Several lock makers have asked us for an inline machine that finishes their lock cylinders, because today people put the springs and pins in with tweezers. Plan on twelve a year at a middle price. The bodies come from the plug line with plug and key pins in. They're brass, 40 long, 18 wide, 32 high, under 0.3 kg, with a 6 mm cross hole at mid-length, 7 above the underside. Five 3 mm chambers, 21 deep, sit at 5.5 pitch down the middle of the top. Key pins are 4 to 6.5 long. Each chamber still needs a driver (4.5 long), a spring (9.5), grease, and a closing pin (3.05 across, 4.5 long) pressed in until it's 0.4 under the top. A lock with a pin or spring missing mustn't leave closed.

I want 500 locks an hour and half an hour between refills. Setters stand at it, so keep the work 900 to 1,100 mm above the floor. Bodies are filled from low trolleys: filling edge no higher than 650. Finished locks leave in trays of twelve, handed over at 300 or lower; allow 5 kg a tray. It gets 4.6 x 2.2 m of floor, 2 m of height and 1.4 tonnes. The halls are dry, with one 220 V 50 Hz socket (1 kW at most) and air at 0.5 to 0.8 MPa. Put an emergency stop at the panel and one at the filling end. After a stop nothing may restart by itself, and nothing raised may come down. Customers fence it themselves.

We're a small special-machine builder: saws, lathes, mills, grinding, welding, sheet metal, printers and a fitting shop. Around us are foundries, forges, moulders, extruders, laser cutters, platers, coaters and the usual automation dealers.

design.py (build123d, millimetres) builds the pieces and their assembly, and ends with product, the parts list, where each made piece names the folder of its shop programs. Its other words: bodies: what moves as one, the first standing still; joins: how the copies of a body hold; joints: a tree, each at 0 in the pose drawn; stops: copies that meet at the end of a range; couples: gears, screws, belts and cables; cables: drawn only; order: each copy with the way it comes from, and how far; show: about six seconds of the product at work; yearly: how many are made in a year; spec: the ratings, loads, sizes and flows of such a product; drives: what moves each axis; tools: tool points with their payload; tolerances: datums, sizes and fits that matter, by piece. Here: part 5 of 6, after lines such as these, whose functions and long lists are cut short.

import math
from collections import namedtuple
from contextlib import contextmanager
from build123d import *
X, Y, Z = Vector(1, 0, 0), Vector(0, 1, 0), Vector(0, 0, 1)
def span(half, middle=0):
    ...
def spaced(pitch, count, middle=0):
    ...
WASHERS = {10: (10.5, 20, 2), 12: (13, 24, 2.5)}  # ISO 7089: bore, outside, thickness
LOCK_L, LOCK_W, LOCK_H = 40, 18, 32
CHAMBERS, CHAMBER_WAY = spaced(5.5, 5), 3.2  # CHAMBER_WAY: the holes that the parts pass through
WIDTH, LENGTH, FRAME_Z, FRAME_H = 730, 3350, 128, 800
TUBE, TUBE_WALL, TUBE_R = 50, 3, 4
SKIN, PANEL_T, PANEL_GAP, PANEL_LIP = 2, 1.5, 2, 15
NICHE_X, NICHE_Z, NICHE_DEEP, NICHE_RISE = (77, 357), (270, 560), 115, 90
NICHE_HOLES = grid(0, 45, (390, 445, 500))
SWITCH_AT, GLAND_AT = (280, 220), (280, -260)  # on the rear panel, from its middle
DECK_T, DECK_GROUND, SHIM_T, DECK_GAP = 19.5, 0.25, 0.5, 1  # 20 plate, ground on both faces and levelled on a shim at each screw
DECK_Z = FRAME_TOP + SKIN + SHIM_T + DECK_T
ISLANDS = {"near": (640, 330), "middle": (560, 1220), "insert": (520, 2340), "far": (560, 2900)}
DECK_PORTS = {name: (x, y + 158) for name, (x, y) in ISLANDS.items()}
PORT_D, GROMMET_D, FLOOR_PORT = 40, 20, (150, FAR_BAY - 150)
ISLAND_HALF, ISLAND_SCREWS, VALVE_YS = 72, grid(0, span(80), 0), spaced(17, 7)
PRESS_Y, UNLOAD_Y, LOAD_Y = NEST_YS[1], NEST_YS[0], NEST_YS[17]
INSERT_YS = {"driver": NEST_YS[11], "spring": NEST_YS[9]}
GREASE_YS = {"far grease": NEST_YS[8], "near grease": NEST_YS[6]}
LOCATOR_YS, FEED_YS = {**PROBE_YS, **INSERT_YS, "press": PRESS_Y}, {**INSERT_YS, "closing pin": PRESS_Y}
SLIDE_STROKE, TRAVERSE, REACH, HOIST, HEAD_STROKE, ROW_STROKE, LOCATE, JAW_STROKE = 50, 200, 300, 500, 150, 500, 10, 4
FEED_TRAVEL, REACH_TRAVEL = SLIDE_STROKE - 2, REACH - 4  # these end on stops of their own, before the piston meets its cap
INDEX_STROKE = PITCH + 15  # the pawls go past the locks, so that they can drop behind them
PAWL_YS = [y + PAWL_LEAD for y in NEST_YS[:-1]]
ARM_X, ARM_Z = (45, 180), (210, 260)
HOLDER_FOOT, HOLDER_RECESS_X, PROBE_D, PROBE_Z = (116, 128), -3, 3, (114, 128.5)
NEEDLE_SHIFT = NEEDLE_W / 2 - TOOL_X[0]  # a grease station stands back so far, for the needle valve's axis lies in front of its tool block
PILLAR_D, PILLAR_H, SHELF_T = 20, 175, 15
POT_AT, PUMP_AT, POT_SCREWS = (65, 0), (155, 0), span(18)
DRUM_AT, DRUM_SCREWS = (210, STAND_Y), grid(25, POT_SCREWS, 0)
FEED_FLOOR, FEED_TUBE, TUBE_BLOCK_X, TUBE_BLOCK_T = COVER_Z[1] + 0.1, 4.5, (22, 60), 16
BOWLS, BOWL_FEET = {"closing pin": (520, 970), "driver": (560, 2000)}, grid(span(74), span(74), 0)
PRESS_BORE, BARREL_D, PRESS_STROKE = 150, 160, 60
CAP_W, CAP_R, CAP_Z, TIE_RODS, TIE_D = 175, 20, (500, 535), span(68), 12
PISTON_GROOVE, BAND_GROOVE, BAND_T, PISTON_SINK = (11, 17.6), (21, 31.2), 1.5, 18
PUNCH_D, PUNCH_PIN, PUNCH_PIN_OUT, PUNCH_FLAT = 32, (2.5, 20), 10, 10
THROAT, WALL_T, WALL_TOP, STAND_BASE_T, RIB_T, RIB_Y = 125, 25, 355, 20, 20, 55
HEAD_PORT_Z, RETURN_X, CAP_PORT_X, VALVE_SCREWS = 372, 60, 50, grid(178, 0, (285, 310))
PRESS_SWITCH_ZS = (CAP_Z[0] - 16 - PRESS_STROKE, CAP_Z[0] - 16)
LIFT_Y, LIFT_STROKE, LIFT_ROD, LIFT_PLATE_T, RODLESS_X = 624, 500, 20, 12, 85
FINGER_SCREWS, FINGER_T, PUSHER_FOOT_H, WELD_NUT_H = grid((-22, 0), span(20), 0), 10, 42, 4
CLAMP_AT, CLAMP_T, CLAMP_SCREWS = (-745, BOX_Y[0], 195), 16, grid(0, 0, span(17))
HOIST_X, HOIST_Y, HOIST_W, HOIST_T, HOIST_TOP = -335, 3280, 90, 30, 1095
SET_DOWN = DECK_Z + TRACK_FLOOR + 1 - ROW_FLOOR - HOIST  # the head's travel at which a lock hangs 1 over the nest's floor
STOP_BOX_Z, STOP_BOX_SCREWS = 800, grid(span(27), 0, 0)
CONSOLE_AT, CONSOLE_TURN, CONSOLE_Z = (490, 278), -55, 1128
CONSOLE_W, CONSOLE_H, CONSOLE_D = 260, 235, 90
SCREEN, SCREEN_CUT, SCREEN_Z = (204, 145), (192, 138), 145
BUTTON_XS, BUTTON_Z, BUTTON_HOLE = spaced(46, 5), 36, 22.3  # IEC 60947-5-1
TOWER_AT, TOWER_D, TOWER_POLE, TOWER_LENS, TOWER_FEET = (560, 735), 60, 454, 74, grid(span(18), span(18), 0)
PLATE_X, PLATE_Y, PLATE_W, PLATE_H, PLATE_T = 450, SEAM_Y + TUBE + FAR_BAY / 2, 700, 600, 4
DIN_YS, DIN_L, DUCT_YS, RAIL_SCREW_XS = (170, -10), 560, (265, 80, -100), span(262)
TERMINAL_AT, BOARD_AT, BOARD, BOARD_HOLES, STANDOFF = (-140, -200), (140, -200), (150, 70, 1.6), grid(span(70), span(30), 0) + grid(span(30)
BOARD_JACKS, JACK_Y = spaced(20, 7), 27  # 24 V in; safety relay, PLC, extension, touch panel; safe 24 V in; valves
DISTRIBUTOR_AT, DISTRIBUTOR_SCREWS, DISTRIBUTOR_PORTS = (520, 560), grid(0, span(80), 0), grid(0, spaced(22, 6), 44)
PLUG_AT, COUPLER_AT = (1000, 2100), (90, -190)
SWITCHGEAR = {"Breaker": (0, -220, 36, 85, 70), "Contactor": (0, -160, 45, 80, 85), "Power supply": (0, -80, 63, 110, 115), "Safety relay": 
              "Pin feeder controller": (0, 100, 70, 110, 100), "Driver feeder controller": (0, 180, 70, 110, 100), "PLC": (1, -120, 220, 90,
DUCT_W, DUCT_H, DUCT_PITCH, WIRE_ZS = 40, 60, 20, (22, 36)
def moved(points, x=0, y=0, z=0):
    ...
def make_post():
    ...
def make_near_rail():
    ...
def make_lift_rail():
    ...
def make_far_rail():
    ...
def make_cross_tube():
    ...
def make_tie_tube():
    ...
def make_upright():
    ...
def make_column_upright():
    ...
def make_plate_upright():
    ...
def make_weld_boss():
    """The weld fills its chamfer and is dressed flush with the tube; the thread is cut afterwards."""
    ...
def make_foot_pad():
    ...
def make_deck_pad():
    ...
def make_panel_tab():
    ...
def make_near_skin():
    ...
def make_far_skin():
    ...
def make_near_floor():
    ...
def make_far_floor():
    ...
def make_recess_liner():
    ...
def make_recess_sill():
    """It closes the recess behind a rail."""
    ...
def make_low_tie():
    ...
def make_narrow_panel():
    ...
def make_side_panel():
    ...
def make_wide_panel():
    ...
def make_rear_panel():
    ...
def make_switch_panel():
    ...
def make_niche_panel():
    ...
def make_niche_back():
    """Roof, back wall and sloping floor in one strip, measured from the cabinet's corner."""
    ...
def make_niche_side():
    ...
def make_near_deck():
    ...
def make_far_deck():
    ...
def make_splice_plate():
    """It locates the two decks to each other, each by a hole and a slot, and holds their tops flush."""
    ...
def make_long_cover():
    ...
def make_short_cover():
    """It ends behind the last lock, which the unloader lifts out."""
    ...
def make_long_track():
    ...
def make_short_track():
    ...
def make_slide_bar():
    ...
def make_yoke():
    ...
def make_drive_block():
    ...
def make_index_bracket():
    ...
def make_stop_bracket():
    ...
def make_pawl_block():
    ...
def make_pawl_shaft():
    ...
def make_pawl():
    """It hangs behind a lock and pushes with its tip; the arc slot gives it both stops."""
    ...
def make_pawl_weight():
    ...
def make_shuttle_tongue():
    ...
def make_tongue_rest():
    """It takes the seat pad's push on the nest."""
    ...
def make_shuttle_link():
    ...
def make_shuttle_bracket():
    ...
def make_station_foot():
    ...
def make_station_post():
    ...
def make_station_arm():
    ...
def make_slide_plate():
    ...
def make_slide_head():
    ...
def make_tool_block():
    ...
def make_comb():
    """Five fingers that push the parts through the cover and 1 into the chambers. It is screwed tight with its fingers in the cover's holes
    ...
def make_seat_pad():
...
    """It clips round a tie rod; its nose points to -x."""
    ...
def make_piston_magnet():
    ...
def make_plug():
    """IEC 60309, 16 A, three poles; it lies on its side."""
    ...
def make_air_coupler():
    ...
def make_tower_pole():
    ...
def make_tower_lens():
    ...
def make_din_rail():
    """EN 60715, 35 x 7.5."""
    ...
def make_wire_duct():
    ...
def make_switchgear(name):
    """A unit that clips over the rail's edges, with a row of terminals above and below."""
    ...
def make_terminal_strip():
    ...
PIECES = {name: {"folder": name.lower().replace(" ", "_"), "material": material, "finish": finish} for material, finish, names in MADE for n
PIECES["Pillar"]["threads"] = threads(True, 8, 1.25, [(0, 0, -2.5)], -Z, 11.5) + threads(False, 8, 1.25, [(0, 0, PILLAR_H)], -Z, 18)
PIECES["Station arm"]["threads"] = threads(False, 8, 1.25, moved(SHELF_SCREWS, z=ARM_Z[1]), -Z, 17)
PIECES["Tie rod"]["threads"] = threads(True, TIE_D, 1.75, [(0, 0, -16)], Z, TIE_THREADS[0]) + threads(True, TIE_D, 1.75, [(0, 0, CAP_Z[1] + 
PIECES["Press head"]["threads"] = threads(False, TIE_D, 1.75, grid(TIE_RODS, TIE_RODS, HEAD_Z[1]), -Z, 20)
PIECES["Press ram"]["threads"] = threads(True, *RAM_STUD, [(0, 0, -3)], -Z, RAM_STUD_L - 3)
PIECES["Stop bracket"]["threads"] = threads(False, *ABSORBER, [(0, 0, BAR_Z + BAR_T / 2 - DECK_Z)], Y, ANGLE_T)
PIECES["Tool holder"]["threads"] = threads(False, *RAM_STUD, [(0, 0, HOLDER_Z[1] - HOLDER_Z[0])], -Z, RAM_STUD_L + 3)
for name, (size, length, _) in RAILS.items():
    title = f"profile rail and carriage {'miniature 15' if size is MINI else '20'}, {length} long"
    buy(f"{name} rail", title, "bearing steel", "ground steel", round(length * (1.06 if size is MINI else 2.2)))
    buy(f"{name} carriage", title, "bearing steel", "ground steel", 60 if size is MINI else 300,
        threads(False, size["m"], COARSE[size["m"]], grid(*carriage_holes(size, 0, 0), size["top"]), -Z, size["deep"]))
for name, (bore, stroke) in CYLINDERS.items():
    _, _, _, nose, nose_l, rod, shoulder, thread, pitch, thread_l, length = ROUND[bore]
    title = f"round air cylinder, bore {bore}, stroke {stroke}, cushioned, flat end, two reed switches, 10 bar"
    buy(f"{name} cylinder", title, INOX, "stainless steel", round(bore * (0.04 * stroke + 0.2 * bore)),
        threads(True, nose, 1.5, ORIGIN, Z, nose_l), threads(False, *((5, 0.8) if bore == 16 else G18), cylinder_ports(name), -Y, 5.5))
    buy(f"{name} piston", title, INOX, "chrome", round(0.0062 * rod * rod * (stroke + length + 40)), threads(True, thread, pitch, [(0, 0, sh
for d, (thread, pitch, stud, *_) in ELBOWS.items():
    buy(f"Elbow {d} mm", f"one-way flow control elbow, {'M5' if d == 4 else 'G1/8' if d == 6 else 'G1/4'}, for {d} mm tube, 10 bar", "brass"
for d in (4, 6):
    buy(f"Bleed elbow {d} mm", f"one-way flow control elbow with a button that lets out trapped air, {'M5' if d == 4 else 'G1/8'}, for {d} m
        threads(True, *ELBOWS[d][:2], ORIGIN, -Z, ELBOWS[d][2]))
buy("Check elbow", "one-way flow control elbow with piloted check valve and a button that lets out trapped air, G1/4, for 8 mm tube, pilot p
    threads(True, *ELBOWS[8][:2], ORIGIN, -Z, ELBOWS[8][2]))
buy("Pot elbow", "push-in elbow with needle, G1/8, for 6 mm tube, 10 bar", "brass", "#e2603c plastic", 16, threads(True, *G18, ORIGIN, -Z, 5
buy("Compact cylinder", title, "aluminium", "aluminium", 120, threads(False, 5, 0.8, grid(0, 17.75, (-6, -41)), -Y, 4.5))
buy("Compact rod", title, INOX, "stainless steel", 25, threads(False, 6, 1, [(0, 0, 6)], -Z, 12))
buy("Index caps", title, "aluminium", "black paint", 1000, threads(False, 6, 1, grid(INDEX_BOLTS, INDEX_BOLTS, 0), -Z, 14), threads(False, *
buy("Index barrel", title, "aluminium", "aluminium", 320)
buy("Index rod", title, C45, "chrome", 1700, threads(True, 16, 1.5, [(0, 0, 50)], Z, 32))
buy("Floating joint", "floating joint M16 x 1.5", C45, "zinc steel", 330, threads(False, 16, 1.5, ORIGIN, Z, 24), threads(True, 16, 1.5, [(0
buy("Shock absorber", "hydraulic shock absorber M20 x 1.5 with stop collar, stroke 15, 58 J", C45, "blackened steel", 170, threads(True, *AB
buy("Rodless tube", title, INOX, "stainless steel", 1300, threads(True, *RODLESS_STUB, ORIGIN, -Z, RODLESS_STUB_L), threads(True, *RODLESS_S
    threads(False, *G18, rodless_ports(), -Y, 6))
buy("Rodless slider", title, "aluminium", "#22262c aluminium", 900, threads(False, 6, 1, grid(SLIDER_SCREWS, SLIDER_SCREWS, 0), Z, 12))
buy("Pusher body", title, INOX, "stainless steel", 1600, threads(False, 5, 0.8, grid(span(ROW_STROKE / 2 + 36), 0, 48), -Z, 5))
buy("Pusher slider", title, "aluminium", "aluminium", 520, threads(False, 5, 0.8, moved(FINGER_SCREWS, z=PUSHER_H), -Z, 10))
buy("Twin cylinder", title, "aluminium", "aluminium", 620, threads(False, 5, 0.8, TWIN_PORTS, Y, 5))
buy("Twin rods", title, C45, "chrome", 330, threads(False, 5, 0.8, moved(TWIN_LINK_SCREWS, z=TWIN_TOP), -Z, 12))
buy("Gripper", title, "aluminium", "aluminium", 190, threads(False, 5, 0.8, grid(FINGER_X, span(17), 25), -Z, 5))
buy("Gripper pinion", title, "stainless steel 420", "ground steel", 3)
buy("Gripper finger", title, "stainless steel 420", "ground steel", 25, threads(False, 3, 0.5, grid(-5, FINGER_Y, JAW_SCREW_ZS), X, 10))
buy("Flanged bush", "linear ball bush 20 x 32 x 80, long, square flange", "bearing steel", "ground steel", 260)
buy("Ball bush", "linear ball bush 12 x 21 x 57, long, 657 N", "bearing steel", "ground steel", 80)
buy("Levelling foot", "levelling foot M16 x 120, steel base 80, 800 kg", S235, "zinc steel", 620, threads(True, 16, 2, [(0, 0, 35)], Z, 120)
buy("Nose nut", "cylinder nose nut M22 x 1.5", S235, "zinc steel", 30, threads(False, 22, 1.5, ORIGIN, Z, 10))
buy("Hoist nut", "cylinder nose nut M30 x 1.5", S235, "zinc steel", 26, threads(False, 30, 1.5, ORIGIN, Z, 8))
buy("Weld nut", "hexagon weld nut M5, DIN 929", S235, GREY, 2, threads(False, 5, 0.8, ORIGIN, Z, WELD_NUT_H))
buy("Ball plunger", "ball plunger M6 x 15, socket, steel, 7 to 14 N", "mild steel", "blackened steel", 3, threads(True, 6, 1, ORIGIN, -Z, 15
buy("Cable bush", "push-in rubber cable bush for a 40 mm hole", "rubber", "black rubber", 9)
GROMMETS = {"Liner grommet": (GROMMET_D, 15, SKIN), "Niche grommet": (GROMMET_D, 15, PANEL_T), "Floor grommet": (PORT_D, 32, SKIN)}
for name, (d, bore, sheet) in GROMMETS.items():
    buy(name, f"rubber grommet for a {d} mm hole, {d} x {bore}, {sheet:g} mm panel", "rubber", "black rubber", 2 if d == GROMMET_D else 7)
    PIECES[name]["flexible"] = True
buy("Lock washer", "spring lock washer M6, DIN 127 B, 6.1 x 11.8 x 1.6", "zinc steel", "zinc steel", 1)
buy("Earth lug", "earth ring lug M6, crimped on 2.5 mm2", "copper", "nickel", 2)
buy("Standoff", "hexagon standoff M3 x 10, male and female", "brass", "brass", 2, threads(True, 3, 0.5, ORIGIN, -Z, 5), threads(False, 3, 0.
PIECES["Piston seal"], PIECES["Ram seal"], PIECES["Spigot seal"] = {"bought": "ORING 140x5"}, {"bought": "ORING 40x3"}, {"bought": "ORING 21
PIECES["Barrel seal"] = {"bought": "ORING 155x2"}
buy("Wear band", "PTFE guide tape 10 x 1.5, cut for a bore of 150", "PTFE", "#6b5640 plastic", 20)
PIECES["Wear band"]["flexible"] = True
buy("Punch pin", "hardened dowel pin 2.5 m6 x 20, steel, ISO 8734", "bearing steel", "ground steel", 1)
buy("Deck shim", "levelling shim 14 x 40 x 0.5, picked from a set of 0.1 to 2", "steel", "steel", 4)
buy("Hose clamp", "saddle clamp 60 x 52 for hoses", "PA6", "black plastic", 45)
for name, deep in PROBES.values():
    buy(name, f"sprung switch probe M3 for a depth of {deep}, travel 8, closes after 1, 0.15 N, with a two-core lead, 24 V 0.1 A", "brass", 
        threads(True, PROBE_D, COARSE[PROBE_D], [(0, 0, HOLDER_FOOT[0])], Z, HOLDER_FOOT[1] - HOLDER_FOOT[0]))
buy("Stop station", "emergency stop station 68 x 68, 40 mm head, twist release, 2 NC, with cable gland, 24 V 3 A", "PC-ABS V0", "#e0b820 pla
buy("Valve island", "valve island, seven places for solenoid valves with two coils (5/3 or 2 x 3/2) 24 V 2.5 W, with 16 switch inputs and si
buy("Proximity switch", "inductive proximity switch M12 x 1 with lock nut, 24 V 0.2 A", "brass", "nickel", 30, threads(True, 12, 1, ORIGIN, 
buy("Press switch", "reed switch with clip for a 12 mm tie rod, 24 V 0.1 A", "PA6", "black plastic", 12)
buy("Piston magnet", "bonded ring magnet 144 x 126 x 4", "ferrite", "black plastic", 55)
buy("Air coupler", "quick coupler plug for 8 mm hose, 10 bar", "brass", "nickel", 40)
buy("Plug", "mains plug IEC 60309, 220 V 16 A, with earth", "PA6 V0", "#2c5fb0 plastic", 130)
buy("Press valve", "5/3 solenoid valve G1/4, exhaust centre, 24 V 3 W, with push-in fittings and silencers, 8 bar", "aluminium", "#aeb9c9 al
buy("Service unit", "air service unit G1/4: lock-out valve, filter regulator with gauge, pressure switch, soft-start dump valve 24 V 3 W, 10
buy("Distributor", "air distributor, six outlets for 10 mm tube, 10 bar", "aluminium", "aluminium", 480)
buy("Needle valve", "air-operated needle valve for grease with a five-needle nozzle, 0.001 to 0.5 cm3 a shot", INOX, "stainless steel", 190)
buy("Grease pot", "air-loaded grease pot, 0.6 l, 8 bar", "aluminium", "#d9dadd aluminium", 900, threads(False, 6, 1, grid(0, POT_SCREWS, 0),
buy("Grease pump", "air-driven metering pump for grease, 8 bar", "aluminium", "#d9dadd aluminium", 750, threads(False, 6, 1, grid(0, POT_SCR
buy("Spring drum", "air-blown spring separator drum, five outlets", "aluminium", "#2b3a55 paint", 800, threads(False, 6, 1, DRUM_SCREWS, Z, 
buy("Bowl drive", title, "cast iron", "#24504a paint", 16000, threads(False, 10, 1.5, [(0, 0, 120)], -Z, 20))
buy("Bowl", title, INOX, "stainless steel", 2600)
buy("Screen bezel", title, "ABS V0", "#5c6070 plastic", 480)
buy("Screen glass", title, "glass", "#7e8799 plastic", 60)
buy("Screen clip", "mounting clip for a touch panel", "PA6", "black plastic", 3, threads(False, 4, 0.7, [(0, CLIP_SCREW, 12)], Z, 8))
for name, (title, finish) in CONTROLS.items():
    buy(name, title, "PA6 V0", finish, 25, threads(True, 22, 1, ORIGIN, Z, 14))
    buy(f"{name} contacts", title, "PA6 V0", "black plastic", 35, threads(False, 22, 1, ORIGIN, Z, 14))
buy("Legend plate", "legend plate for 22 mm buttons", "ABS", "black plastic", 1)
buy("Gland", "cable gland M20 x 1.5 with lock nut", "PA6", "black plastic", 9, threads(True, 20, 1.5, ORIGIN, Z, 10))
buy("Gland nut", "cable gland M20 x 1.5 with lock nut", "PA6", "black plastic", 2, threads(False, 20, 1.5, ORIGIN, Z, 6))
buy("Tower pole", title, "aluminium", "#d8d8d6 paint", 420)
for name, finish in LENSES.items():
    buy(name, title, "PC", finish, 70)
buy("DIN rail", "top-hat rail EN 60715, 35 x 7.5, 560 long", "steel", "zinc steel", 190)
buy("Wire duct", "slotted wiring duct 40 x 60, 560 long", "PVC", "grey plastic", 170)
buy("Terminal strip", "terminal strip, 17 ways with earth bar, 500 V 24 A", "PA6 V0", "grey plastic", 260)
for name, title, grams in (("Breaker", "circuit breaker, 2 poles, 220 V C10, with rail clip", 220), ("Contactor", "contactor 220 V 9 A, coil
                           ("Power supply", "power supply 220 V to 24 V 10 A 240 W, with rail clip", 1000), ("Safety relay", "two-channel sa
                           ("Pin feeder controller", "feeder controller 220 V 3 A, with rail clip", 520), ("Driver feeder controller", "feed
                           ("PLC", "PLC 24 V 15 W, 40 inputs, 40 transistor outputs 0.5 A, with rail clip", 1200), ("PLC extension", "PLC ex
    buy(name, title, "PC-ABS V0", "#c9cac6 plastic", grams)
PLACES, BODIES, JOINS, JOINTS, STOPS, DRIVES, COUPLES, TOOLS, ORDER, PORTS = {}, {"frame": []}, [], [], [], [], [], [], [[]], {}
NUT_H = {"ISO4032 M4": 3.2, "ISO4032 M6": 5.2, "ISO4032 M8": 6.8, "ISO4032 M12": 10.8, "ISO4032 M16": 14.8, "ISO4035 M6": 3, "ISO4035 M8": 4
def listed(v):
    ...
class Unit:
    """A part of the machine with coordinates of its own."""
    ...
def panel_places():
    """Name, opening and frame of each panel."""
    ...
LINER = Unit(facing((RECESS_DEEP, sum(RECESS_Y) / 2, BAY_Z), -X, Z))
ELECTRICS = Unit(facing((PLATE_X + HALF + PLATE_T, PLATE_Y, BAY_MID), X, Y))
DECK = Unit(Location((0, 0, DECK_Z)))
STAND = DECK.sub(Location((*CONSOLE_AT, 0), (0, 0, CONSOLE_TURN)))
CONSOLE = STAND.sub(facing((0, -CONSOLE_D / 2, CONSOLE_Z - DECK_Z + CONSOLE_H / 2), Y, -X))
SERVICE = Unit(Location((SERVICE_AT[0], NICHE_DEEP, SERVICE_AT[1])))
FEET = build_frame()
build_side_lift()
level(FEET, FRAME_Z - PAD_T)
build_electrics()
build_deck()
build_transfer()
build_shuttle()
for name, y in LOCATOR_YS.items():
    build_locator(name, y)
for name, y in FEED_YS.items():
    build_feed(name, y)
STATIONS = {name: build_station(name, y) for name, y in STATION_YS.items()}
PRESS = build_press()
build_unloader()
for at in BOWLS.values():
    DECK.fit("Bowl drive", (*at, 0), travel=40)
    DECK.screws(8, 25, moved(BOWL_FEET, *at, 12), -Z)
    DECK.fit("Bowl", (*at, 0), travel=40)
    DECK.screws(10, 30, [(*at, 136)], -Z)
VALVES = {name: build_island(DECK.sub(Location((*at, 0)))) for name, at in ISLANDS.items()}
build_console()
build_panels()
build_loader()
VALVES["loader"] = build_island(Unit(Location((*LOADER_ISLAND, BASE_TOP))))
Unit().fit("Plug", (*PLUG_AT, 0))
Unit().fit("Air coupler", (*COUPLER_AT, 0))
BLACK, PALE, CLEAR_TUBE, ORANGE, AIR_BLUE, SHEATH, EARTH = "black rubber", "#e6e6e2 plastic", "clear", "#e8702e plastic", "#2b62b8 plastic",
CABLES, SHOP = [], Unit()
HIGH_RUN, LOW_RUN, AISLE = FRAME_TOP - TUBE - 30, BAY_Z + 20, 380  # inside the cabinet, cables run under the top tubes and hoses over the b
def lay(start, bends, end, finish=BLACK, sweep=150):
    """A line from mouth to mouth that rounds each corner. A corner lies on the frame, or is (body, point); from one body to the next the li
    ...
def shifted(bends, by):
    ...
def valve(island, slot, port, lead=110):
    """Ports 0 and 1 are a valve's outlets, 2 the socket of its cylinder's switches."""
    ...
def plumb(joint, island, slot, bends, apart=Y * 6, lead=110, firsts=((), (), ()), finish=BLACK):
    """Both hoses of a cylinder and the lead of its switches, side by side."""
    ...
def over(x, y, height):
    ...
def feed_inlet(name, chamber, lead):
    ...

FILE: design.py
def lay_stations():
    for name, island, slot in (("seat", "far", 4), ("key pin", "far", 0), ("driver", "insert", 3), ("spring", "insert", 0), ("far grease", "middle", 2), ("near grease", "middle", 1), ("depth", "middle", 0)):
        y, low = STATIONS[name].at.position.Y, name in GREASE_YS or name == "depth"
        plumb(name, island, slot, [over(190, y + 8, 405), over(330, y + 8, 400)] if name in GREASE_YS else [over(190, y + 8, 420 - 50 * low), over(330, y + 8, 430 - 100 * low)])
    for name, island, slot in (("key pin", "far", 2), ("driver", "insert", 5), ("spring", "insert", 2), ("depth", "middle", 6)):
        y = LOCATOR_YS[name]
        plumb(f"{name} locator", island, slot, [over(250, y + 34, 16), over(380, y + 60, 16), over(380, ISLANDS[island][1] + VALVE_YS[slot], 100)], Z * 5, 60)
    for name, slot in (("driver", 4), ("spring", 1)):
        y = INSERT_YS[name]
        plumb(f"{name} feed", "insert", slot, [over(400, y + 50, 110), over(400, ISLANDS["insert"][1] + VALVE_YS[slot], 140)], X * 5, 80, ((), (), [over(400, y - 35, 80)]))
    for name, island, slot in (("key pin", "far", 1), ("depth", "middle", 3)):  # each probe has a two-core lead, and all five end in one plug
        unit = STATIONS[name]
        loom = [(name, unit.point((0, 45, 136))), (name, unit.point((30, 45, 160))), unit.point((120, 45, 200)), unit.point((260, 45, 180))]
        for k, chamber in enumerate(reversed(CHAMBERS)):
            lay(unit.sub(body=name).mouth((0, chamber, PROBE_Z[1]), Z, 3, 7.5 + 3 * k), shifted(loom, Z * 3 * k), valve(island, slot, 2, 80))
    for chamber, outlet in zip(CHAMBERS, spaced(8, len(CHAMBERS))):
        bowl = {name: DECK.mouth((x - 150, y + outlet, 196), -X, FEED_TUBE, 70) for name, (x, y) in BOWLS.items()}
        drum = STATIONS["spring"].mouth((DRUM_AT[0] + outlet, DRUM_AT[1] + 66, ARM_Z[1] + SHELF_T + 24), Y, FEED_TUBE, 50)
        lay(bowl["driver"], [over(320, FEED_YS["driver"] + chamber, 180)], feed_inlet("driver", chamber, 80), CLEAR_TUBE)
        lay(drum, [over(250, FEED_YS["spring"] + chamber, 180)], feed_inlet("spring", chamber, 80), CLEAR_TUBE)
        inlet = feed_inlet("closing pin", chamber, 39 - chamber)  # these pass under the punch guide, one over the other
        lay(bowl["closing pin"], [inlet.at + Z * inlet.lead + Y * (220 + outlet)], inlet, CLEAR_TUBE)
    plumb("shuttle", "far", 5, [over(330, 3180, 140)], Z * 7, firsts=([over(165, 3190, 140)], [over(-190, 3190, 140), over(120, 3190, 140)], ()))
    blow = {name: DECK.mouth((x - 135, y + 22, 196), Y, 4, 50) for name, (x, y) in BOWLS.items()}
    lay(blow["closing pin"], [over(400, 1130, 196), over(700, 1130, 60), over(700, 2390, 60)], valve("insert", 6, 1, 70), AIR_BLUE)
    lay(blow["driver"], [over(420, 2300, 260)], valve("insert", 6, 0, 150), AIR_BLUE)
    lay(STATIONS["spring"].mouth((DRUM_AT[0] + 57, DRUM_AT[1], ARM_Z[1] + SHELF_T + 24), X, 4, 60), [over(450, 1500, 200)], valve("middle", 5, 1), AIR_BLUE)


def lay_greasers():
    for name, slot in (("near grease", 3), ("far grease", 4)):
        unit, top = STATIONS[name], ARM_Z[1] + PILLAR_H + SHELF_T + 8
        y, needle = unit.at.position.Y, unit.sub(body=name)
        pot, pump = PORTS[f"{name} pots"]
        lay(pot, [over(350, y, 730), over(480, y - 60, 470)], valve("middle", 5, 0), PALE, 250)  # both pots share this outlet through a Y-piece
        lay(pump, [over(400, y, 620), over(480, y - 60, 400)], valve("middle", slot, 0), PALE, 250)
        lay(unit.mouth((POT_AT[0], -47, top), -Y, 6, 55), [], unit.mouth((PUMP_AT[0], -39, top), -Y, 6, 63), PALE)
        lay(unit.mouth((PUMP_AT[0], 39, top), Y, 6, 30), [unit.point((100, 60, 400)), unit.point((-60, 45, 380)), unit.point((-70, 45, 300)), (name, unit.point((-70, 50, 190)))],
            needle.mouth((-NEEDLE_SHIFT, 23, 183), Y, 6, 27))
        lay(needle.mouth((-NEEDLE_SHIFT, 23, 170), Y, 4, 22), [(name, unit.point((20, 45, 170))), unit.point((120, 42, 225)), unit.point((280, 40, 200))], valve("middle", slot, 1))


def lay_near_end():
    plumb("index", "near", 0, [over(370, 30, 25), over(610, 130, 20), over(630, 200, 125)], Z * 8, 65, finish=AIR_BLUE)
    for port, start in enumerate(PORTS["press locator"]):
        x, y = start.at.X + 11 * (port == 2), PRESS_Y - 125 + 5 * port
        lay(start._replace(lead=11 if port == 2 else 13.5), [over(x, y + 24, 3), over(x, y, 3), over(340, y, 3), over(480, 450 + 5 * port, 110)], valve("near", 5, port, 55))
    plumb("closing pin feed", "near", 6, [over(470, PRESS_Y, 100), over(490, 560, 110)], Z * 5, 75, ([over(330, PRESS_Y + 28, 87)], (), [over(400, PRESS_Y - 32, 75)]))
    loom = [(140, 440, 1160), (320, 440, 1120), (420, 390, 1050), (395, 335, 965), (520, 400, 965), (560, 410, 1050)]
    plumb("traverse", "near", 2, [(450, 470, 1110), (540, 420, 1060)], Z * 7, 50, firsts=([(250, 480, 1145)], (), ()))
    plumb("unloader lift", "near", 3, [("traverse", (-90, 470, 1350)), ("traverse", (-70, 445, 1170)), *loom], Z * 5, 50)
    plumb("unloader jaws", "near", 4, shifted([("traverse", (-50, 615, 1225)), ("traverse", (-55, 455, 1175)), *loom], Y * -6), Z * 5, 50)
    x, y = DECK_PORTS["near"]
    for port, start in enumerate(PORTS["side lift"]):
        through = [start.at + start.way * start.lead + X * 110] if port == 2 else []
        dy = (-4, 4, -10)[port]
        lay(start if through else start._replace(lead=120), [*through, (x - 10, y + dy, HIGH_RUN - 60), over(x - 10, y + dy, 130)], valve("near", 1, port, 70))
    z = (VALVE_SCREWS[0][2] + VALVE_SCREWS[1][2]) / 2
    outlets = [PRESS.mouth((VALVE_SCREWS[0][0] - 14, -RIB_Y - RIB_T / 2 - 38, z + dz), -Y, 8) for dz in span(22)]
    slope = [(290, 790, 1600), (690, 800, 1010), (690, 680, 965)]
    lay(PORTS["press"][0], [*slope, (420, 590, 1160)], outlets[0])
    lay(PORTS["press"][1]._replace(lead=115), [], outlets[1]._replace(lead=44))
    lay(PORTS["press"][2], [], PORTS["press"][0])  # the pilot hose: it joins the cap's hose through a Y-piece, so that pressing air opens the check valve
    return slope


def rising(island, dx, dy, height):
    """The corners over and under an island's hole in the deck."""
    x, y = DECK_PORTS[island]
    return [over(x + dx, y + dy, height), (x + dx, y + dy, HIGH_RUN)]


UNDER_LOADER = [(-220, 3630, 156), (-200, 3150, 70), (FLOOR_PORT[0], 3150, 70), (FLOOR_PORT[0], 3150, 260)]


def lay_loader():
    front = [(-1115, 2915, 385), (-1000, 2915, 385), (-900, 2925, 197), *moved([CLAMP_AT], -60, -4, 2), *moved([CLAMP_AT], 60, -4, 2), (-405, 2920, 200), (-405, 2975, 200), (-420, 3330, 200)]
    for port, start in enumerate(PORTS["row pusher"]):
        lay(start._replace(lead=30 if port == 1 else 60), [(-420, 3080, 210), (-420, 3330, 210)] if port == 1 else shifted(front, Z * -2 * port), valve("loader", 0, port, 60))
    down = [(-400, 3300, 1090), (-400, 3300, 330)]
    plumb("hoist", "loader", 1, down, Y * 7, firsts=([(-420, 3275, 1237), (-425, 3330, 1195)], [(-415, 3245, 1724), (-420, 3250, 1610), (-370, 3255, 1500)], [(-365, 3200, 1600), (-368, 3250, 1480)]))
    post = [("hoist", (-730, 3280, 620)), (-500, 3295, 810), (-410, 3315, 770), (-410, 3315, 330)]
    plumb("reach", "loader", 2, [("hoist", (-750, 3205, 585)), *post], Y * 7)
    for slot, joint, first in ((3, "loader head", [("reach", (-535, 3148, 510))]), (4, "loader jaws", ())):
        plumb(joint, "loader", slot, shifted([("reach", (-620, 3145, 545)), ("reach", (-750, 3145, 570)), ("hoist", (-770, 3215, 600)), *post], Vector(-5, 0, 5) * (slot - 2)), Y * 5, firsts=(first, (), ()))


def lay_air():
    """From the orange coil through the service unit to the distributor, and on to the islands and the press."""
    turns, radius = 16, 25
    coil = [(0, 91, 462), (3.5, 130, 285), (turns, 160, 40)]  # turn, x, z

    def wound(turn):
        (t0, x0, z0), (t1, x1, z1) = coil[:2] if turn < coil[1][0] else coil[1:]
        part, angle = (turn - t0) / (t1 - t0), 2 * math.pi * turn
        return Vector(x0 + (x1 - x0) * part + radius * math.cos(angle), -radius - 8 - radius * math.sin(angle), z0 + (z1 - z0) * part)

    inlet, spiral = SERVICE.mouth((-84, -84, 0), -Y, 8), [(wound(k / 4), (wound(k / 4 + 0.01) - wound(k / 4)).normalized()) for k in range(1, 4 * turns + 1)]
    CABLES.append({"d": 8, "finish": ORANGE, "through": [["frame", [round(c, 1) for c in p], listed(way)] for p, way in [(inlet.at, inlet.way), *spiral, (Vector(*COUPLER_AT, 10), -X)]]})
    rail = Unit(Location((*DISTRIBUTOR_AT, FRAME_Z)))
    hole = (NICHE_X[1], *NICHE_HOLES[1][1:])
    lay(SERVICE.mouth((67, -46, 0), X, 10, 20), [Vector(hole) - X * 20, Vector(hole) + X * 160, (DISTRIBUTOR_AT[0], 350, 143)], rail.mouth((0, -106, 15), -Y, 10), PALE)
    outlets = iter(rail.mouth(p, Z, 10, 110) for p in DISTRIBUTOR_PORTS)
    lay(PRESS.mouth((VALVE_SCREWS[0][0] + 29, -RIB_Y - RIB_T / 2 - 11, (VALVE_SCREWS[0][2] + VALVE_SCREWS[1][2]) / 2), X, 10), rising("near", 0, 10, 120), next(outlets))
    for k, island in enumerate(VALVES):
        inlet, outlet = VALVES[island].mouth((-24, ISLAND_HALF + 12, 13), Y, 10, 76 if island == "loader" else 15), next(outlets)
        y = (DECK_PORTS.get(island) or (0, 3150))[1]
        aisle = [(AISLE - 11 * k, y - 80, LOW_RUN), (AISLE - 11 * k, 760, LOW_RUN)] * (island != "near")
        lay(inlet, (shifted(UNDER_LOADER, Vector(-6, 6, 0)) if island == "loader" else rising(island, -5, 5, 17) + [(ISLANDS[island][0] + 10, y, 400)]) + aisle, outlet, AIR_BLUE, 55 if island == "loader" else 48)


# Wiring. An end in the cabinet is a mouth and the duct that it leads into.

def entry(name, side, slot=0, level=0, d=5):
    row, x, _, height, _ = SWITCHGEAR[name]
    y, duct = DIN_YS[row] + side * height / 2, DUCT_YS[row + (side < 0)]
    return (x + slot * DUCT_PITCH, y, WIRE_ZS[level]), duct, d


def terminal(slot, d=5):
    return (TERMINAL_AT[0] + slot * DUCT_PITCH, TERMINAL_AT[1] + 22, WIRE_ZS[0]), DUCT_YS[2], d


def jack(k):
    return (BOARD_AT[0] + BOARD_JACKS[k - 1], BOARD_AT[1] + JACK_Y, STANDOFF + BOARD[2] + 4), DUCT_YS[2], 5


def opening(end):
    p, duct, d = end
    return ELECTRICS.mouth(p, Y * (duct - p[1]), d, abs(duct - p[1]))


def duct_end(end, side):
    return ELECTRICS.point((side * (DIN_L / 2 + 30), end[1], end[0][2]))


def wire(a, b, finish=SHEATH):
    side = 1 if a[0][0] + b[0][0] > 0 else -1
    lay(opening(a), [duct_end(a, side), duct_end(b, side)] * (a[1] != b[1]), opening(b), finish, 3.2 * a[2])


def field(start, bends, end, finish=SHEATH):
    """A cable from the machine to the electrical plate."""
    side = 1 if Vector(bends[-1]).Y > PLATE_Y else -1
    way_in = duct_end(end, side)
    lay(start, [*bends, (way_in.X + 30, way_in.Y + side * 110, HIGH_RUN), way_in + Y * side * 50], opening((*end[:2], start.d)), finish, 3.2 * start.d)


def lay_wires(slope):
    rear = Unit(next(frame for name, _, frame in panel_places() if name == "Switch panel"))
    pole = lambda dx, dy, d: rear.mouth((SWITCH_AT[0] + dx, SWITCH_AT[1] + dy, PANEL_T + 44), Z, d, 40)
    gland = lambda z: rear.point((*GLAND_AT, z))
    lay(SHOP.mouth((*PLUG_AT, 27), -Y, 9), [(PLUG_AT[0], gland(0).Y, 5), (860, gland(0).Y, 5), gland(-130), gland(120)], pole(0, -13, 9), sweep=80)
    mains = entry("Breaker", 1, d=7)
    lay(pole(0, 13, 7), [(650, 1640, 400), (560, 1640, 400), duct_end(mains, -1)], opening(mains), SHEATH, 28)  # this and the earth wires hang slack, so that the panel can be set aside
    slack = [(640, 2110, 215), (560, 2110, 215)]
    for start, bends, slot, lead in ((rear.mouth((*GLAND_AT, 10), Z, 4, 60), slack, -2, 70), (PORTS["plate earth"], [], -4, 52), (PORTS["panel earth"], shifted(slack, Z * 20), 0, 50), (PORTS["frame earth"], [], 2, 110)):
        lay(start, bends, ELECTRICS.mouth((TERMINAL_AT[0] + slot * DUCT_PITCH, TERMINAL_AT[1] - 22, WIRE_ZS[0]), -Y, 4, lead), EARTH)
    for a, b in ((entry("Breaker", -1, d=7), terminal(-4)), (terminal(-3, 7), entry("Power supply", -1, -1)), (terminal(-2, 7), entry("Contactor", 1)),
                 (entry("Contactor", -1), entry("Pin feeder controller", 1, -1)), (entry("Contactor", -1, 0, 1), entry("Driver feeder controller", 1, -1))):
        wire(a, b, BLACK)
    for a, b in ((entry("Power supply", 1), jack(1)), (jack(2), entry("Safety relay", 1)), (jack(3), entry("PLC", -1, 5)), (jack(4), entry("PLC extension", -1, -2)), (entry("Safety relay", -1), jack(6)),
                 (jack(7), entry("PLC", -1, 4)), (entry("Safety relay", -1, 0, 1), entry("Contactor", 1, 0, 1)), (entry("PLC", 1, 5), entry("PLC extension", 1, -4)),
                 (entry("PLC", -1, 4, 1), entry("PLC extension", -1, -3)), (entry("Safety relay", -1, -1), entry("PLC", 1, 3)),
                 (entry("PLC extension", 1, -3), entry("Pin feeder controller", -1, -1)), (entry("PLC extension", 1, -1, 1), entry("Driver feeder controller", -1, -1))):
        wire(a, b)
    for (name, (x, y)), island, unit in zip(BOWLS.items(), ("middle", "insert"), ("Pin feeder controller", "Driver feeder controller")):
        field(DECK.mouth((x, y + 100, 40), Y, 6), [over(650, y + 170, 8), over(650, DECK_PORTS[island][1], 30), *rising(island, 8, 9, 40)], entry(unit, -1, 1), BLACK)
    for k, island in enumerate(VALVES):
        bends = [*shifted(UNDER_LOADER, Vector(6, -6, 0)), (200, 3000, HIGH_RUN)] if island == "loader" else rising(island, 9, -4, 13)
        field(VALVES[island].mouth((26, ISLAND_HALF + 12, 13), Y, 7, 62 if island == "loader" else 15), bends, entry("PLC extension" if island in ("insert", "far") else "PLC", -1, k - 2))
    field(SHOP.mouth((HOIST_X, HOIST_Y + HOIST_T + 24, STOP_BOX_Z - 54), -Z, 6, 570), [(-215, 3400, 156), *shifted(UNDER_LOADER[1:], Vector(-3, -9, 0)), (200, 2980, HIGH_RUN)], entry("Safety relay", 1, 1, 1))
    z = (VALVE_SCREWS[0][2] + VALVE_SCREWS[1][2]) / 2
    for level, dz in enumerate(span(69)):
        field(PRESS.mouth((VALVE_SCREWS[0][0] + 22, -RIB_Y - RIB_T / 2 - 11, z + dz), X, 4), rising("near", 9, 8, 110), entry("PLC", -1, -3, level), BLACK)
    for level, z in enumerate(PRESS_SWITCH_ZS):
        field(PRESS.mouth((TIE_RODS[1] + 4, TIE_RODS[1] - 6, z), X, 5, 40), [(240, 790, 1560), *shifted(slope, Vector(4, 0, 6)), *rising("near", -8, 11, 30)], entry("PLC extension", 1, 1, level), BLACK)
    field(SERVICE.mouth((35, -46, 40), X, 4), [(NICHE_X[1] - 30, *NICHE_HOLES[2][1:]), (NICHE_X[1] + 60, *NICHE_HOLES[2][1:]), (420, 300, HIGH_RUN)], entry("PLC", -1, -4))
    field(DECK.mouth((*TOWER_AT, TOWER_POLE), -Z, 5), [(*TOWER_AT, HIGH_RUN)], entry("PLC extension", 1, 4))
    y = TUBE + FLOOR_PORT[1]
    field(PORTS["lift switch"], [("side lift", (70, y + 5, 795)), ("side lift", (70, y + 5, 740)), (70, y + 5, 560), (-50, y, 380), (-15, y, 70), (FLOOR_PORT[0], y, 70), (FLOOR_PORT[0], y, 260), (300, 900, HIGH_RUN)],
          entry("PLC extension", 1, 2), BLACK)
    low = -CONSOLE_H / 2
    contact = lambda k, dx: CONSOLE.mouth((BUTTON_XS[k] + dx, low + BUTTON_Z + 13, PANEL_T + 44), Z, 4, 22)
    post = lambda dx: [CONSOLE.point((dx, low + 20, 54)), CONSOLE.point((dx, DECK_Z - CONSOLE_Z + low - 60, CONSOLE_D / 2)), CONSOLE.point((dx, HIGH_RUN - CONSOLE_Z + low, CONSOLE_D / 2))]
    for k in (3, 4):
        lay(contact(k, -7), [], contact(k - 1, 7), SHEATH)
    field(contact(0, 0), post(-9), entry("Safety relay", 1, 0, 1))
    field(contact(1, 0), post(-4.5), entry("Safety relay", 1, 1))
    field(contact(2, -7), post(0), entry("PLC extension", 1, 3))
    for dx, end in ((4.5, jack(5)), (9, entry("PLC", 1, -5))):
        field(CONSOLE.mouth((dx, low + SCREEN_Z - SCREEN_CUT[1] / 2 + 14, 24), Z, 4, 40), post(dx), end)


lay_stations()
lay_greasers()
lay_loader()
lay_air()
lay_wires(lay_near_end())


def all_of(joints, value):
    return dict.fromkeys(joints, value)


# One cycle: the loader brings a lock to the shuttle while the stations work; then the bar fetches the next locks and moves them all one place, and the full tray goes down.
HEADS, FEEDS, LOCATORS = [name for name in STATIONS if name != "seat"], [f"{name} feed" for name in FEED_YS], [f"{name} locator" for name in LOCATOR_YS]
PAWLS, JAWS = [f"pawl {k + 1}" for k in range(len(PAWL_YS))], ["unloader jaws", "loader jaws"]
SHOW = [{"move": move, "seconds": seconds} for move, seconds in (
    ({**all_of(LOCATORS, LOCATE), "row pusher": LOCK_W + 5, "traverse": 90}, 0.3),
    ({**all_of(FEEDS, FEED_TRAVEL), "row pusher": LOCK_W, "traverse": TRAVERSE}, 0.4),
    ({**all_of(HEADS, SLIDE_STROKE), "press": PRESS_STROKE, "unloader lift": SLIDE_STROKE, "shuttle": REACH}, 0.75),
    (all_of(JAWS, JAW_STROKE - 1), 0.1),
    ({**all_of(HEADS, 0), "press": 0, "unloader lift": 0, "hoist": HOIST, "loader head": HEAD_STROKE}, 1),
    ({**all_of(LOCATORS + FEEDS, 0), "traverse": 0, "reach": REACH_TRAVEL}, 0.7),
    ({"loader head": SET_DOWN, "unloader lift": SLIDE_STROKE}, 0.25),
    (all_of(JAWS, 0), 0.1),
    ({"loader head": HEAD_STROKE, "unloader lift": 0}, 0.25),
    ({"shuttle": 0, "reach": 0, "side lift": 150}, 0.6),
    ({"seat": SLIDE_STROKE, "side lift": 220, "hoist": 390}, 0.25),
    ({"seat": 0, "side lift": 290, "hoist": 280}, 0.25),
    ({"index": 93, "side lift": 380, "hoist": 130}, 0.35),
    ({"index": 116, **all_of(PAWLS, 28), "side lift": 405, "hoist": 85}, 0.1),
    ({"index": INDEX_STROKE, "side lift": 455, "hoist": 0}, 0.2),
    ({**all_of(PAWLS, 0), "side lift": LIFT_STROKE}, 0.15),
    ({"index": 0, "loader head": 0}, 0.55))]


def copies(name, piece):
    return [place * piece for place in PLACES[name]]


if __name__ == "__main__":
    assembly = Compound(children=[
        *copies("Post", make_post()),  # Post
        *copies("Lift rail", make_lift_rail()),  # Lift rail
        *copies("Far rail", make_far_rail()),  # Far rail
        *copies("Upright", make_upright()),  # Upright
        *copies("Column upright", make_column_upright()),  # Column upright
        *copies("Cross tube", make_cross_tube()),  # Cross tube
        *copies("Tie tube", make_tie_tube()),  # Tie tube
        *copies("Near rail", make_near_rail()),  # Near rail
        *copies("Plate upright", make_plate_upright()),  # Plate upright

        *copies("Weld boss", make_weld_boss()),  # Weld boss
        *copies("Foot pad", make_foot_pad()),  # Foot pad
        *copies("Deck pad", make_deck_pad()),  # Deck pad
        *copies("Recess liner", make_recess_liner()),  # Recess liner
        *copies("Recess sill", make_recess_sill()),  # Recess sill
        *copies("Panel tab", make_panel_tab()),  # Panel tab
        *copies("Low tie", make_low_tie()),  # Low tie
        *copies("Near floor", make_near_floor()),  # Near floor
        *copies("Far floor", make_far_floor()),  # Far floor
        *copies("Near skin", make_near_skin()),  # Near skin
        *copies("Far skin", make_far_skin()),  # Far skin
        *copies("Floor grommet", make_grommet(*GROMMETS["Floor grommet"])),  # Floor grommet
        *copies("Liner grommet", make_grommet(*GROMMETS["Liner grommet"])),  # Liner grommet
        *copies("Rodless tube", make_rodless_tube()),  # Rodless tube
        *copies("Rodless slider", make_rodless_slider()),  # Rodless slider
        *copies("Platform", make_platform()),  # Platform
        *copies("Screw M6x30", make_screw(6, 30)),  # Screw M6x30
        *copies("Flanged bush", make_flanged_bush()),  # Flanged bush
        *copies("Screw M5x20", make_screw(5, 20)),  # Screw M5x20
        *copies("Tray", make_tray()),  # Tray
        *copies("Button screw M5x10", make_button_screw(5, 10)),  # Button screw M5x10
        *copies("Proximity switch", make_proximity_switch()),  # Proximity switch
        *copies("Lift plate", make_lift_plate()),  # Lift plate
        *copies("Lift sleeve", make_lift_sleeve()),  # Lift sleeve
        *copies("Lift top plate", make_lift_top_plate()),  # Lift top plate
        *copies("Bleed elbow 6 mm", make_elbow(6, True)),  # Bleed elbow 6 mm
        *copies("Elbow 6 mm", make_elbow(6)),  # Elbow 6 mm
        *copies("Screw M6x20", make_screw(6, 20)),  # Screw M6x20
        *copies("Lift shaft", make_lift_shaft()),  # Lift shaft
        *copies("Set screw M5x12", make_set_screw(5, 12)),  # Set screw M5x12
        *copies("Lift tie", make_lift_tie()),  # Lift tie
        *copies("Screw M8x20", make_screw(8, 20)),  # Screw M8x20
        *copies("Levelling foot", make_levelling_foot()),  # Levelling foot
        *copies("Nut M16", make_nut(16, NUT_H["ISO4032 M16"])),  # Nut M16
        *copies("Button screw M6x12", make_button_screw(6, 12)),  # Button screw M6x12
        *copies("Lock washer", make_lock_washer()),  # Lock washer
        *copies("Earth lug", make_earth_lug()),  # Earth lug
        *copies("Nut M6", make_nut(6, NUT_H["ISO4032 M6"])),  # Nut M6
        *copies("Mounting plate", make_mounting_plate()),  # Mounting plate
        *copies("DIN rail", make_din_rail()),  # DIN rail
        *copies("Screw M4x6", make_screw(4, 6)),  # Screw M4x6
        *copies("Wire duct", make_wire_duct()),  # Wire duct
        *copies("Breaker", make_switchgear("Breaker")),  # Breaker
        *copies("Contactor", make_switchgear("Contactor")),  # Contactor
        *copies("Power supply", make_switchgear("Power supply")),  # Power supply
        *copies("Safety relay", make_switchgear("Safety relay")),  # Safety relay
        *copies("Pin feeder controller", make_switchgear("Pin feeder controller")),  # Pin feeder controller
        *copies("Driver feeder controller", make_switchgear("Driver feeder controller")),  # Driver feeder controller
        *copies("PLC", make_switchgear("PLC")),  # PLC
        *copies("PLC extension", make_switchgear("PLC extension")),  # PLC extension
        *copies("Terminal strip", make_terminal_strip()),  # Terminal strip
        *copies("Screw M4x8", make_screw(4, 8)),  # Screw M4x8
        *copies("Standoff", make_standoff()),  # Standoff
        *copies("Distribution board", make_distribution_board()),  # Distribution board
        *copies("Screw M3x6", make_screw(3, 6)),  # Screw M3x6
        *copies("Button screw M6x16", make_button_screw(6, 16)),  # Button screw M6x16
        *copies("Screw M6x12", make_screw(6, 12)),  # Screw M6x12
        *copies("Distributor", make_distributor()),  # Distributor
        *copies("Screw M6x40", make_screw(6, 40)),  # Screw M6x40
        *copies("Near deck", make_near_deck()),  # Near deck
        *copies("Far deck", make_far_deck()),  # Far deck
        *copies("Deck shim", make_washer(14, 40, SHIM_T)),  # Deck shim
        *copies("Splice plate", make_splice_plate()),  # Splice plate
        *copies("Washer M10", make_washer(*WASHERS[10])),  # Washer M10
        *copies("Screw M10x40", make_screw(10, 40)),  # Screw M10x40
        *copies("Cable bush", make_cable_bush()),  # Cable bush
        *copies("Dowel 6x24", make_dowel(6, 24)),  # Dowel 6x24
        *copies("Short track", make_short_track()),  # Short track
        *copies("Ball plunger", make_ball_plunger()),  # Ball plunger
        *copies("Long track", make_long_track()),  # Long track
        *copies("Short cover", make_short_cover()),  # Short cover
        *copies("Long cover", make_long_cover()),  # Long cover
        *copies("Index rail", make_rail("Index")),  # Index rail
        *copies("Index carriage", make_carriage("Index")),  # Index carriage
        *copies("Stop bracket", make_stop_bracket()),  # Stop bracket
        *copies("Shock absorber", make_shock_absorber()),  # Shock absorber
        *copies("Thin nut M20x1.5", make_nut(20, NUT_H["ISO4035 M20x1.5"])),  # Thin nut M20x1.5
        *copies("Slide bar", make_slide_bar()),  # Slide bar
        *copies("Screw M5x25", make_screw(5, 25)),  # Screw M5x25
        *copies("Yoke", make_yoke()),  # Yoke
        *copies("Screw M8x75", make_screw(8, 75)),  # Screw M8x75
        *copies("Drive block", make_drive_block()),  # Drive block
        *copies("Screw M8x45", make_screw(8, 45)),  # Screw M8x45
        *copies("Floating joint", make_floating_joint()),  # Floating joint
        *copies("Index bracket", make_index_bracket()),  # Index bracket
        *copies("Index caps", make_index_caps()),  # Index caps
        *copies("Index barrel", make_index_barrel()),  # Index barrel
        *copies("Index rod", make_index_rod()),  # Index rod
        *copies("Thin nut M16x1.5", make_nut(16, NUT_H["ISO4035 M16x1.5"])),  # Thin nut M16x1.5
        *copies("Elbow 8 mm", make_elbow(8)),  # Elbow 8 mm
        *copies("Screw M8x25", make_screw(8, 25)),  # Screw M8x25
        *copies("Pawl block", make_pawl_block()),  # Pawl block
        *copies("Dowel 6x16", make_dowel(6, 16)),  # Dowel 6x16
        *copies("Pawl shaft", make_pawl_shaft()),  # Pawl shaft
        *copies("Pawl", make_pawl()),  # Pawl
        *copies("Set screw M5x8", make_set_screw(5, 8)),  # Set screw M5x8
        *copies("Pawl weight", make_pawl_weight()),  # Pawl weight
        *copies("Shuttle rail", make_rail("Shuttle")),  # Shuttle rail
        *copies("Screw M3x12", make_screw(3, 12)),  # Screw M3x12
        *copies("Shuttle carriage", make_carriage("Shuttle")),  # Shuttle carriage
        *copies("Tongue rest", make_tongue_rest()),  # Tongue rest
        *copies("Shuttle tongue", make_shuttle_tongue()),  # Shuttle tongue
        *copies("Dowel 4x16", make_dowel(4, 16)),  # Dowel 4x16
        *copies("Screw M3x20", make_screw(3, 20)),  # Screw M3x20
        *copies("Shuttle link", make_shuttle_link()),  # Shuttle link
        *copies("Screw M6x35", make_screw(6, 35)),  # Screw M6x35
        *copies("Shuttle bracket", make_shuttle_bracket()),  # Shuttle bracket
        *copies("Reach cylinder", make_cylinder("Reach")),  # Reach cylinder
        *copies("Reach piston", make_cylinder_rod("Reach")),  # Reach piston
        *copies("Nose nut", make_nut(22, 10)),  # Nose nut
        *copies("Thin nut M10x1.25", make_nut(10, NUT_H["ISO4035 M10x1.25"])),  # Thin nut M10x1.25
        *copies("Locator block", make_locator_block()),  # Locator block
        *copies("Compact cylinder", make_compact_cylinder()),  # Compact cylinder
        *copies("Compact rod", make_compact_rod()),  # Compact rod
        *copies("Locator pin", make_locator_pin()),  # Locator pin
        *copies("Screw M4x55", make_screw(4, 55)),  # Screw M4x55
        *copies("Elbow 4 mm", make_elbow(4)),  # Elbow 4 mm
        *copies("Feed guide", make_feed_guide()),  # Feed guide
        *copies("Feed slide", make_feed_slide()),  # Feed slide
        *copies("Tube block", make_tube_block()),  # Tube block
        *copies("Spring slide", make_spring_slide()),  # Spring slide
        *copies("Spring tube block", make_spring_tube_block()),  # Spring tube block
        *copies("Dowel 6x40", make_dowel(6, 40)),  # Dowel 6x40
        *copies("Screw M6x100", make_screw(6, 100)),  # Screw M6x100
        *copies("Feed end", make_feed_end()),  # Feed end
        *copies("Slide cylinder", make_cylinder("Slide")),  # Slide cylinder
        *copies("Slide piston", make_cylinder_rod("Slide")),  # Slide piston
        *copies("Thin nut M6", make_nut(6, NUT_H["ISO4035 M6"])),  # Thin nut M6
        *copies("Screw M6x60", make_screw(6, 60)),  # Screw M6x60
        *copies("Station post", make_station_post()),  # Station post
        *copies("Station foot", make_station_foot()),  # Station foot
        *copies("Station arm", make_station_arm()),  # Station arm
        *copies("Screw M8x55", make_screw(8, 55)),  # Screw M8x55
        *copies("Slide plate", make_slide_plate()),  # Slide plate
        *copies("Screw M6x16", make_screw(6, 16)),  # Screw M6x16
        *copies("Slide rail", make_rail("Slide")),  # Slide rail
        *copies("Screw M3x10", make_screw(3, 10)),  # Screw M3x10
        *copies("Slide carriage", make_carriage("Slide")),  # Slide carriage
        *copies("Tool block", make_tool_block()),  # Tool block
        *copies("Screw M3x16", make_screw(3, 16)),  # Screw M3x16
        *copies("Slide head", make_slide_head()),  # Slide head
        *copies("Comb", make_comb()),  # Comb
        *copies("Seat pad", make_seat_pad()),  # Seat pad
        *copies("Probe holder", make_probe_holder()),  # Probe holder
        *copies("Long probe", make_probe("key pin")),  # Long probe
        *copies("Short probe", make_probe("depth")),  # Short probe
        *copies("Screw M4x10", make_screw(4, 10)),  # Screw M4x10
        *copies("Screw M8x30", make_screw(8, 30)),  # Screw M8x30
        *copies("Drum shelf", make_drum_shelf()),  # Drum shelf
        *copies("Countersunk screw M8x30", make_countersunk_screw(8, 30)),  # Countersunk screw M8x30
        *copies("Spring drum", make_spring_drum()),  # Spring drum
        *copies("Screw M6x25", make_screw(6, 25)),  # Screw M6x25
        *copies("Needle valve", make_needle_valve()),  # Needle valve
        *copies("Screw M4x30", make_screw(4, 30)),  # Screw M4x30
        *copies("Pillar", make_pillar()),  # Pillar
        *copies("Pot shelf", make_pot_shelf()),  # Pot shelf
        *copies("Grease pot", make_grease_pot()),  # Grease pot
        *copies("Grease pump", make_grease_pump()),  # Grease pump
        *copies("Pot elbow", make_elbow(6)),  # Pot elbow
        *copies("Splash shield", make_splash_shield()),  # Splash shield
        *copies("Press base", make_press_base()),  # Press base
        *copies("Press wall", make_press_wall()),  # Press wall
        *copies("Press rib", make_press_rib()),  # Press rib
        *copies("Dowel 6x30", make_dowel(6, 30)),  # Dowel 6x30
        *copies("Punch guide", make_punch_guide()),  # Punch guide
        *copies("Screw M8x40", make_screw(8, 40)),  # Screw M8x40
        *copies("Screw M12x35", make_screw(12, 35)),  # Screw M12x35
        *copies("Press head", make_press_head()),  # Press head
        *copies("Dowel 10x40", make_dowel(10, 40)),  # Dowel 10x40
        *copies("Ram bush", make_ram_bush()),  # Ram bush
        *copies("Ram seal", make_o_ring(40, 3)),  # Ram seal
        *copies("Press barrel", make_press_barrel()),  # Press barrel
        *copies("Barrel seal", make_o_ring(155, 2)),  # Barrel seal
        *copies("Press ram", make_press_ram()),  # Press ram
        *copies("Spigot seal", make_o_ring(21, 2)),  # Spigot seal
        *copies("Press piston", make_press_piston()),  # Press piston
        *copies("Screw M12x50", make_screw(12, 50)),  # Screw M12x50
        *copies("Piston magnet", make_piston_magnet()),  # Piston magnet
        *copies("Piston seal", make_o_ring(140, 5)),  # Piston seal
        *copies("Wear band", make_washer(PRESS_BORE - 2 * BAND_T, PRESS_BORE - 0.06, BAND_GROOVE[1] - BAND_GROOVE[0] - 0.2)),  # Wear band
        *copies("Tie rod", make_tie_rod()),  # Tie rod
        *copies("Press switch", make_press_switch()),  # Press switch
        *copies("Press cap", make_press_cap()),  # Press cap
        *copies("Washer M12", make_washer(*WASHERS[12])),  # Washer M12
        *copies("Nut M12", make_nut(12, NUT_H["ISO4032 M12"])),  # Nut M12
        *copies("Tool holder", make_tool_holder()),  # Tool holder
        *copies("Punch", make_punch()),  # Punch
        *copies("Punch pin", make_dowel(*PUNCH_PIN)),  # Punch pin
        *copies("Set screw M8x20", make_set_screw(8, 20)),  # Set screw M8x20
        *copies("Screw M12x45", make_screw(12, 45)),  # Screw M12x45
        *copies("Check elbow", make_check_elbow()),  # Check elbow
        *copies("Press valve", make_press_valve()),  # Press valve
        *copies("Column block", make_column_block()),  # Column block
        *copies("Screw M8x16", make_screw(8, 16)),  # Screw M8x16
        *copies("Column", make_column()),  # Column
        *copies("Set screw M8x12", make_set_screw(8, 12)),  # Set screw M8x12
        *copies("Beam", make_beam()),  # Beam
        *copies("Column arm", make_column_arm()),  # Column arm
        *copies("Hanger", make_hanger()),  # Hanger
        *copies("Chute spacer", make_chute_spacer()),  # Chute spacer
        *copies("Screw M5x40", make_screw(5, 40)),  # Screw M5x40
        *copies("Chute", make_chute()),  # Chute
        *copies("Spout", make_spout()),  # Spout
        *copies("Button screw M4x8", make_button_screw(4, 8)),  # Button screw M4x8
        *copies("Nut M4", make_nut(4, NUT_H["ISO4032 M4"])),  # Nut M4
        *copies("Screw M5x16", make_screw(5, 16)),  # Screw M5x16
        *copies("Traverse rail", make_rail("Traverse")),  # Traverse rail
        *copies("Traverse carriage", make_carriage("Traverse")),  # Traverse carriage
        *copies("Cross plate", make_cross_plate()),  # Cross plate
        *copies("Beam end", make_beam_end()),  # Beam end
        *copies("Beam stop", make_beam_stop()),  # Beam stop
        *copies("Traverse cylinder", make_cylinder("Traverse")),  # Traverse cylinder
        *copies("Traverse piston", make_cylinder_rod("Traverse")),  # Traverse piston
        *copies("Thin nut M8", make_nut(8, NUT_H["ISO4035 M8"])),  # Thin nut M8
        *copies("Gripper", make_gripper()),  # Gripper
        *copies("Gripper finger", make_gripper_finger()),  # Gripper finger
        *copies("Gripper pinion", make_gripper_pinion()),  # Gripper pinion
        *copies("Screw M4x35", make_screw(4, 35)),  # Screw M4x35
        *copies("Jaw", make_jaw()),  # Jaw
        *copies("Bowl drive", make_bowl_drive()),  # Bowl drive
        *copies("Bowl", make_bowl()),  # Bowl
        *copies("Screw M10x30", make_screw(10, 30)),  # Screw M10x30
        *copies("Valve island", make_valve_island()),  # Valve island
        *copies("Console post", make_console_post()),  # Console post
        *copies("Console flange", make_console_flange()),  # Console flange
        *copies("Console box", make_console_box()),  # Console box
        *copies("Console backing", make_console_backing()),  # Console backing
        *copies("Legend plate", make_legend_plate()),  # Legend plate
        *copies("Selector", make_selector()),  # Selector
        *copies("Selector contacts", make_contact_block()),  # Selector contacts
        *copies("Stop button", make_stop_button()),  # Stop button
        *copies("Stop button contacts", make_contact_block()),  # Stop button contacts
        *copies("Start button", make_push_button()),  # Start button
        *copies("Start button contacts", make_contact_block()),  # Start button contacts
        *copies("Reset button", make_push_button()),  # Reset button
        *copies("Reset button contacts", make_contact_block()),  # Reset button contacts
        *copies("Halt button", make_push_button()),  # Halt button
        *copies("Halt button contacts", make_contact_block()),  # Halt button contacts
        *copies("Screen bezel", make_screen_bezel()),  # Screen bezel
        *copies("Screen glass", make_screen_glass()),  # Screen glass
        *copies("Screen clip", make_screen_clip()),  # Screen clip
        *copies("Console back", make_console_back()),  # Console back
        *copies("Tower pole", make_tower_pole()),  # Tower pole
        *copies("Green lens", make_tower_lens()),  # Green lens
        *copies("Amber lens", make_tower_lens()),  # Amber lens
        *copies("Red lens", make_tower_lens()),  # Red lens
        *copies("Narrow panel", make_narrow_panel()),  # Narrow panel
        *copies("Side panel", make_side_panel()),  # Side panel
        *copies("Wide panel", make_wide_panel()),  # Wide panel
        *copies("Rear panel", make_rear_panel()),  # Rear panel
        *copies("Switch panel", make_switch_panel()),  # Switch panel
        *copies("Main switch", make_main_switch()),  # Main switch
        *copies("Main switch contacts", make_contact_block()),  # Main switch contacts
        *copies("Gland", make_gland()),  # Gland
        *copies("Gland nut", make_gland_nut()),  # Gland nut
        *copies("Niche panel", make_niche_panel()),  # Niche panel
        *copies("Niche back", make_niche_back()),  # Niche back
        *copies("Niche side", make_niche_side()),  # Niche side
        *copies("Niche grommet", make_grommet(*GROMMETS["Niche grommet"])),  # Niche grommet
        *copies("Service unit", make_service_unit()),  # Service unit
        *copies("Loader base", make_loader_base()),  # Loader base
        *copies("Loader box", make_loader_box()),  # Loader box
        *copies("Weld nut", make_nut(5, WELD_NUT_H)),  # Weld nut
        *copies("Magazine side", make_magazine_side()),  # Magazine side
        *copies("Magazine floor", make_magazine_floor()),  # Magazine floor
        *copies("Magazine gate", make_magazine_gate()),  # Magazine gate
        *copies("Hoist post", make_hoist_post()),  # Hoist post
        *copies("Nut M8", make_nut(8, NUT_H["ISO4032 M8"])),  # Nut M8
        *copies("Top tie", make_top_tie()),  # Top tie
        *copies("Tie spacer", make_tie_spacer()),  # Tie spacer
        *copies("Screw M8x65", make_screw(8, 65)),  # Screw M8x65
        *copies("Stop station", make_stop_station()),  # Stop station
        *copies("Screw M4x16", make_screw(4, 16)),  # Screw M4x16
        *copies("Hose clamp", make_hose_clamp()),  # Hose clamp
        *copies("Button screw M5x25", make_button_screw(5, 25)),  # Button screw M5x25
        *copies("Row channel", make_row_channel()),  # Row channel
        *copies("Dowel 8x50", make_dowel(8, 50)),  # Dowel 8x50
        *copies("Dowel 8x30", make_dowel(8, 30)),  # Dowel 8x30
        *copies("Screw M5x35", make_screw(5, 35)),  # Screw M5x35
        *copies("Pusher body", make_pusher_body()),  # Pusher body
        *copies("Pusher slider", make_pusher_slider()),  # Pusher slider
        *copies("Screw M5x50", make_screw(5, 50)),  # Screw M5x50
        *copies("Row finger", make_row_finger()),  # Row finger
        *copies("Post rail", make_rail("Post")),  # Post rail
        *copies("Post carriage", make_carriage("Post")),  # Post carriage
        *copies("Reach beam", make_reach_beam()),  # Reach beam
        *copies("Reach head", make_reach_head()),  # Reach head
        *copies("Reach slider", make_reach_slider()),  # Reach slider
        *copies("Ball bush", make_ball_bush()),  # Ball bush
        *copies("Reach shaft", make_reach_shaft()),  # Reach shaft
        *copies("Reach tail", make_reach_tail()),  # Reach tail
        *copies("Set screw M8x30", make_set_screw(8, 30)),  # Set screw M8x30
        *copies("Hoist head", make_hoist_head()),  # Hoist head
        *copies("Hoist cylinder", make_cylinder("Hoist")),  # Hoist cylinder
        *copies("Hoist piston", make_cylinder_rod("Hoist")),  # Hoist piston

        *copies("Hoist nut", make_nut(30, 8)),  # Hoist nut
        *copies("Twin cylinder", make_twin_cylinder()),  # Twin cylinder
        *copies("Twin rods", make_twin_rods()),  # Twin rods
        *copies("Screw M4x25", make_screw(4, 25)),  # Screw M4x25
        *copies("Bleed elbow 4 mm", make_elbow(4, True)),  # Bleed elbow 4 mm
        *copies("Gripper link", make_gripper_link()),  # Gripper link
        *copies("Gripper hanger", make_gripper_hanger()),  # Gripper hanger
        *copies("Head dog", make_head_dog()),  # Head dog
        *copies("Set screw M6x30", make_set_screw(6, 30)),  # Set screw M6x30
        *copies("Plug", make_plug()),  # Plug
        *copies("Air coupler", make_air_coupler()),  # Air coupler
    ])

product = {
    "name": "Inline lock cylinder assembly machine",
    "yearly": 12,
    "pieces": PIECES,
    "bodies": BODIES,
    "joins": JOINS,
    "joints": JOINTS,
    "stops": STOPS,
    "couples": COUPLES,
    "drives": DRIVES,
    "tools": TOOLS,
    "tolerances": {"together": [["Press base", "Near deck"]]},
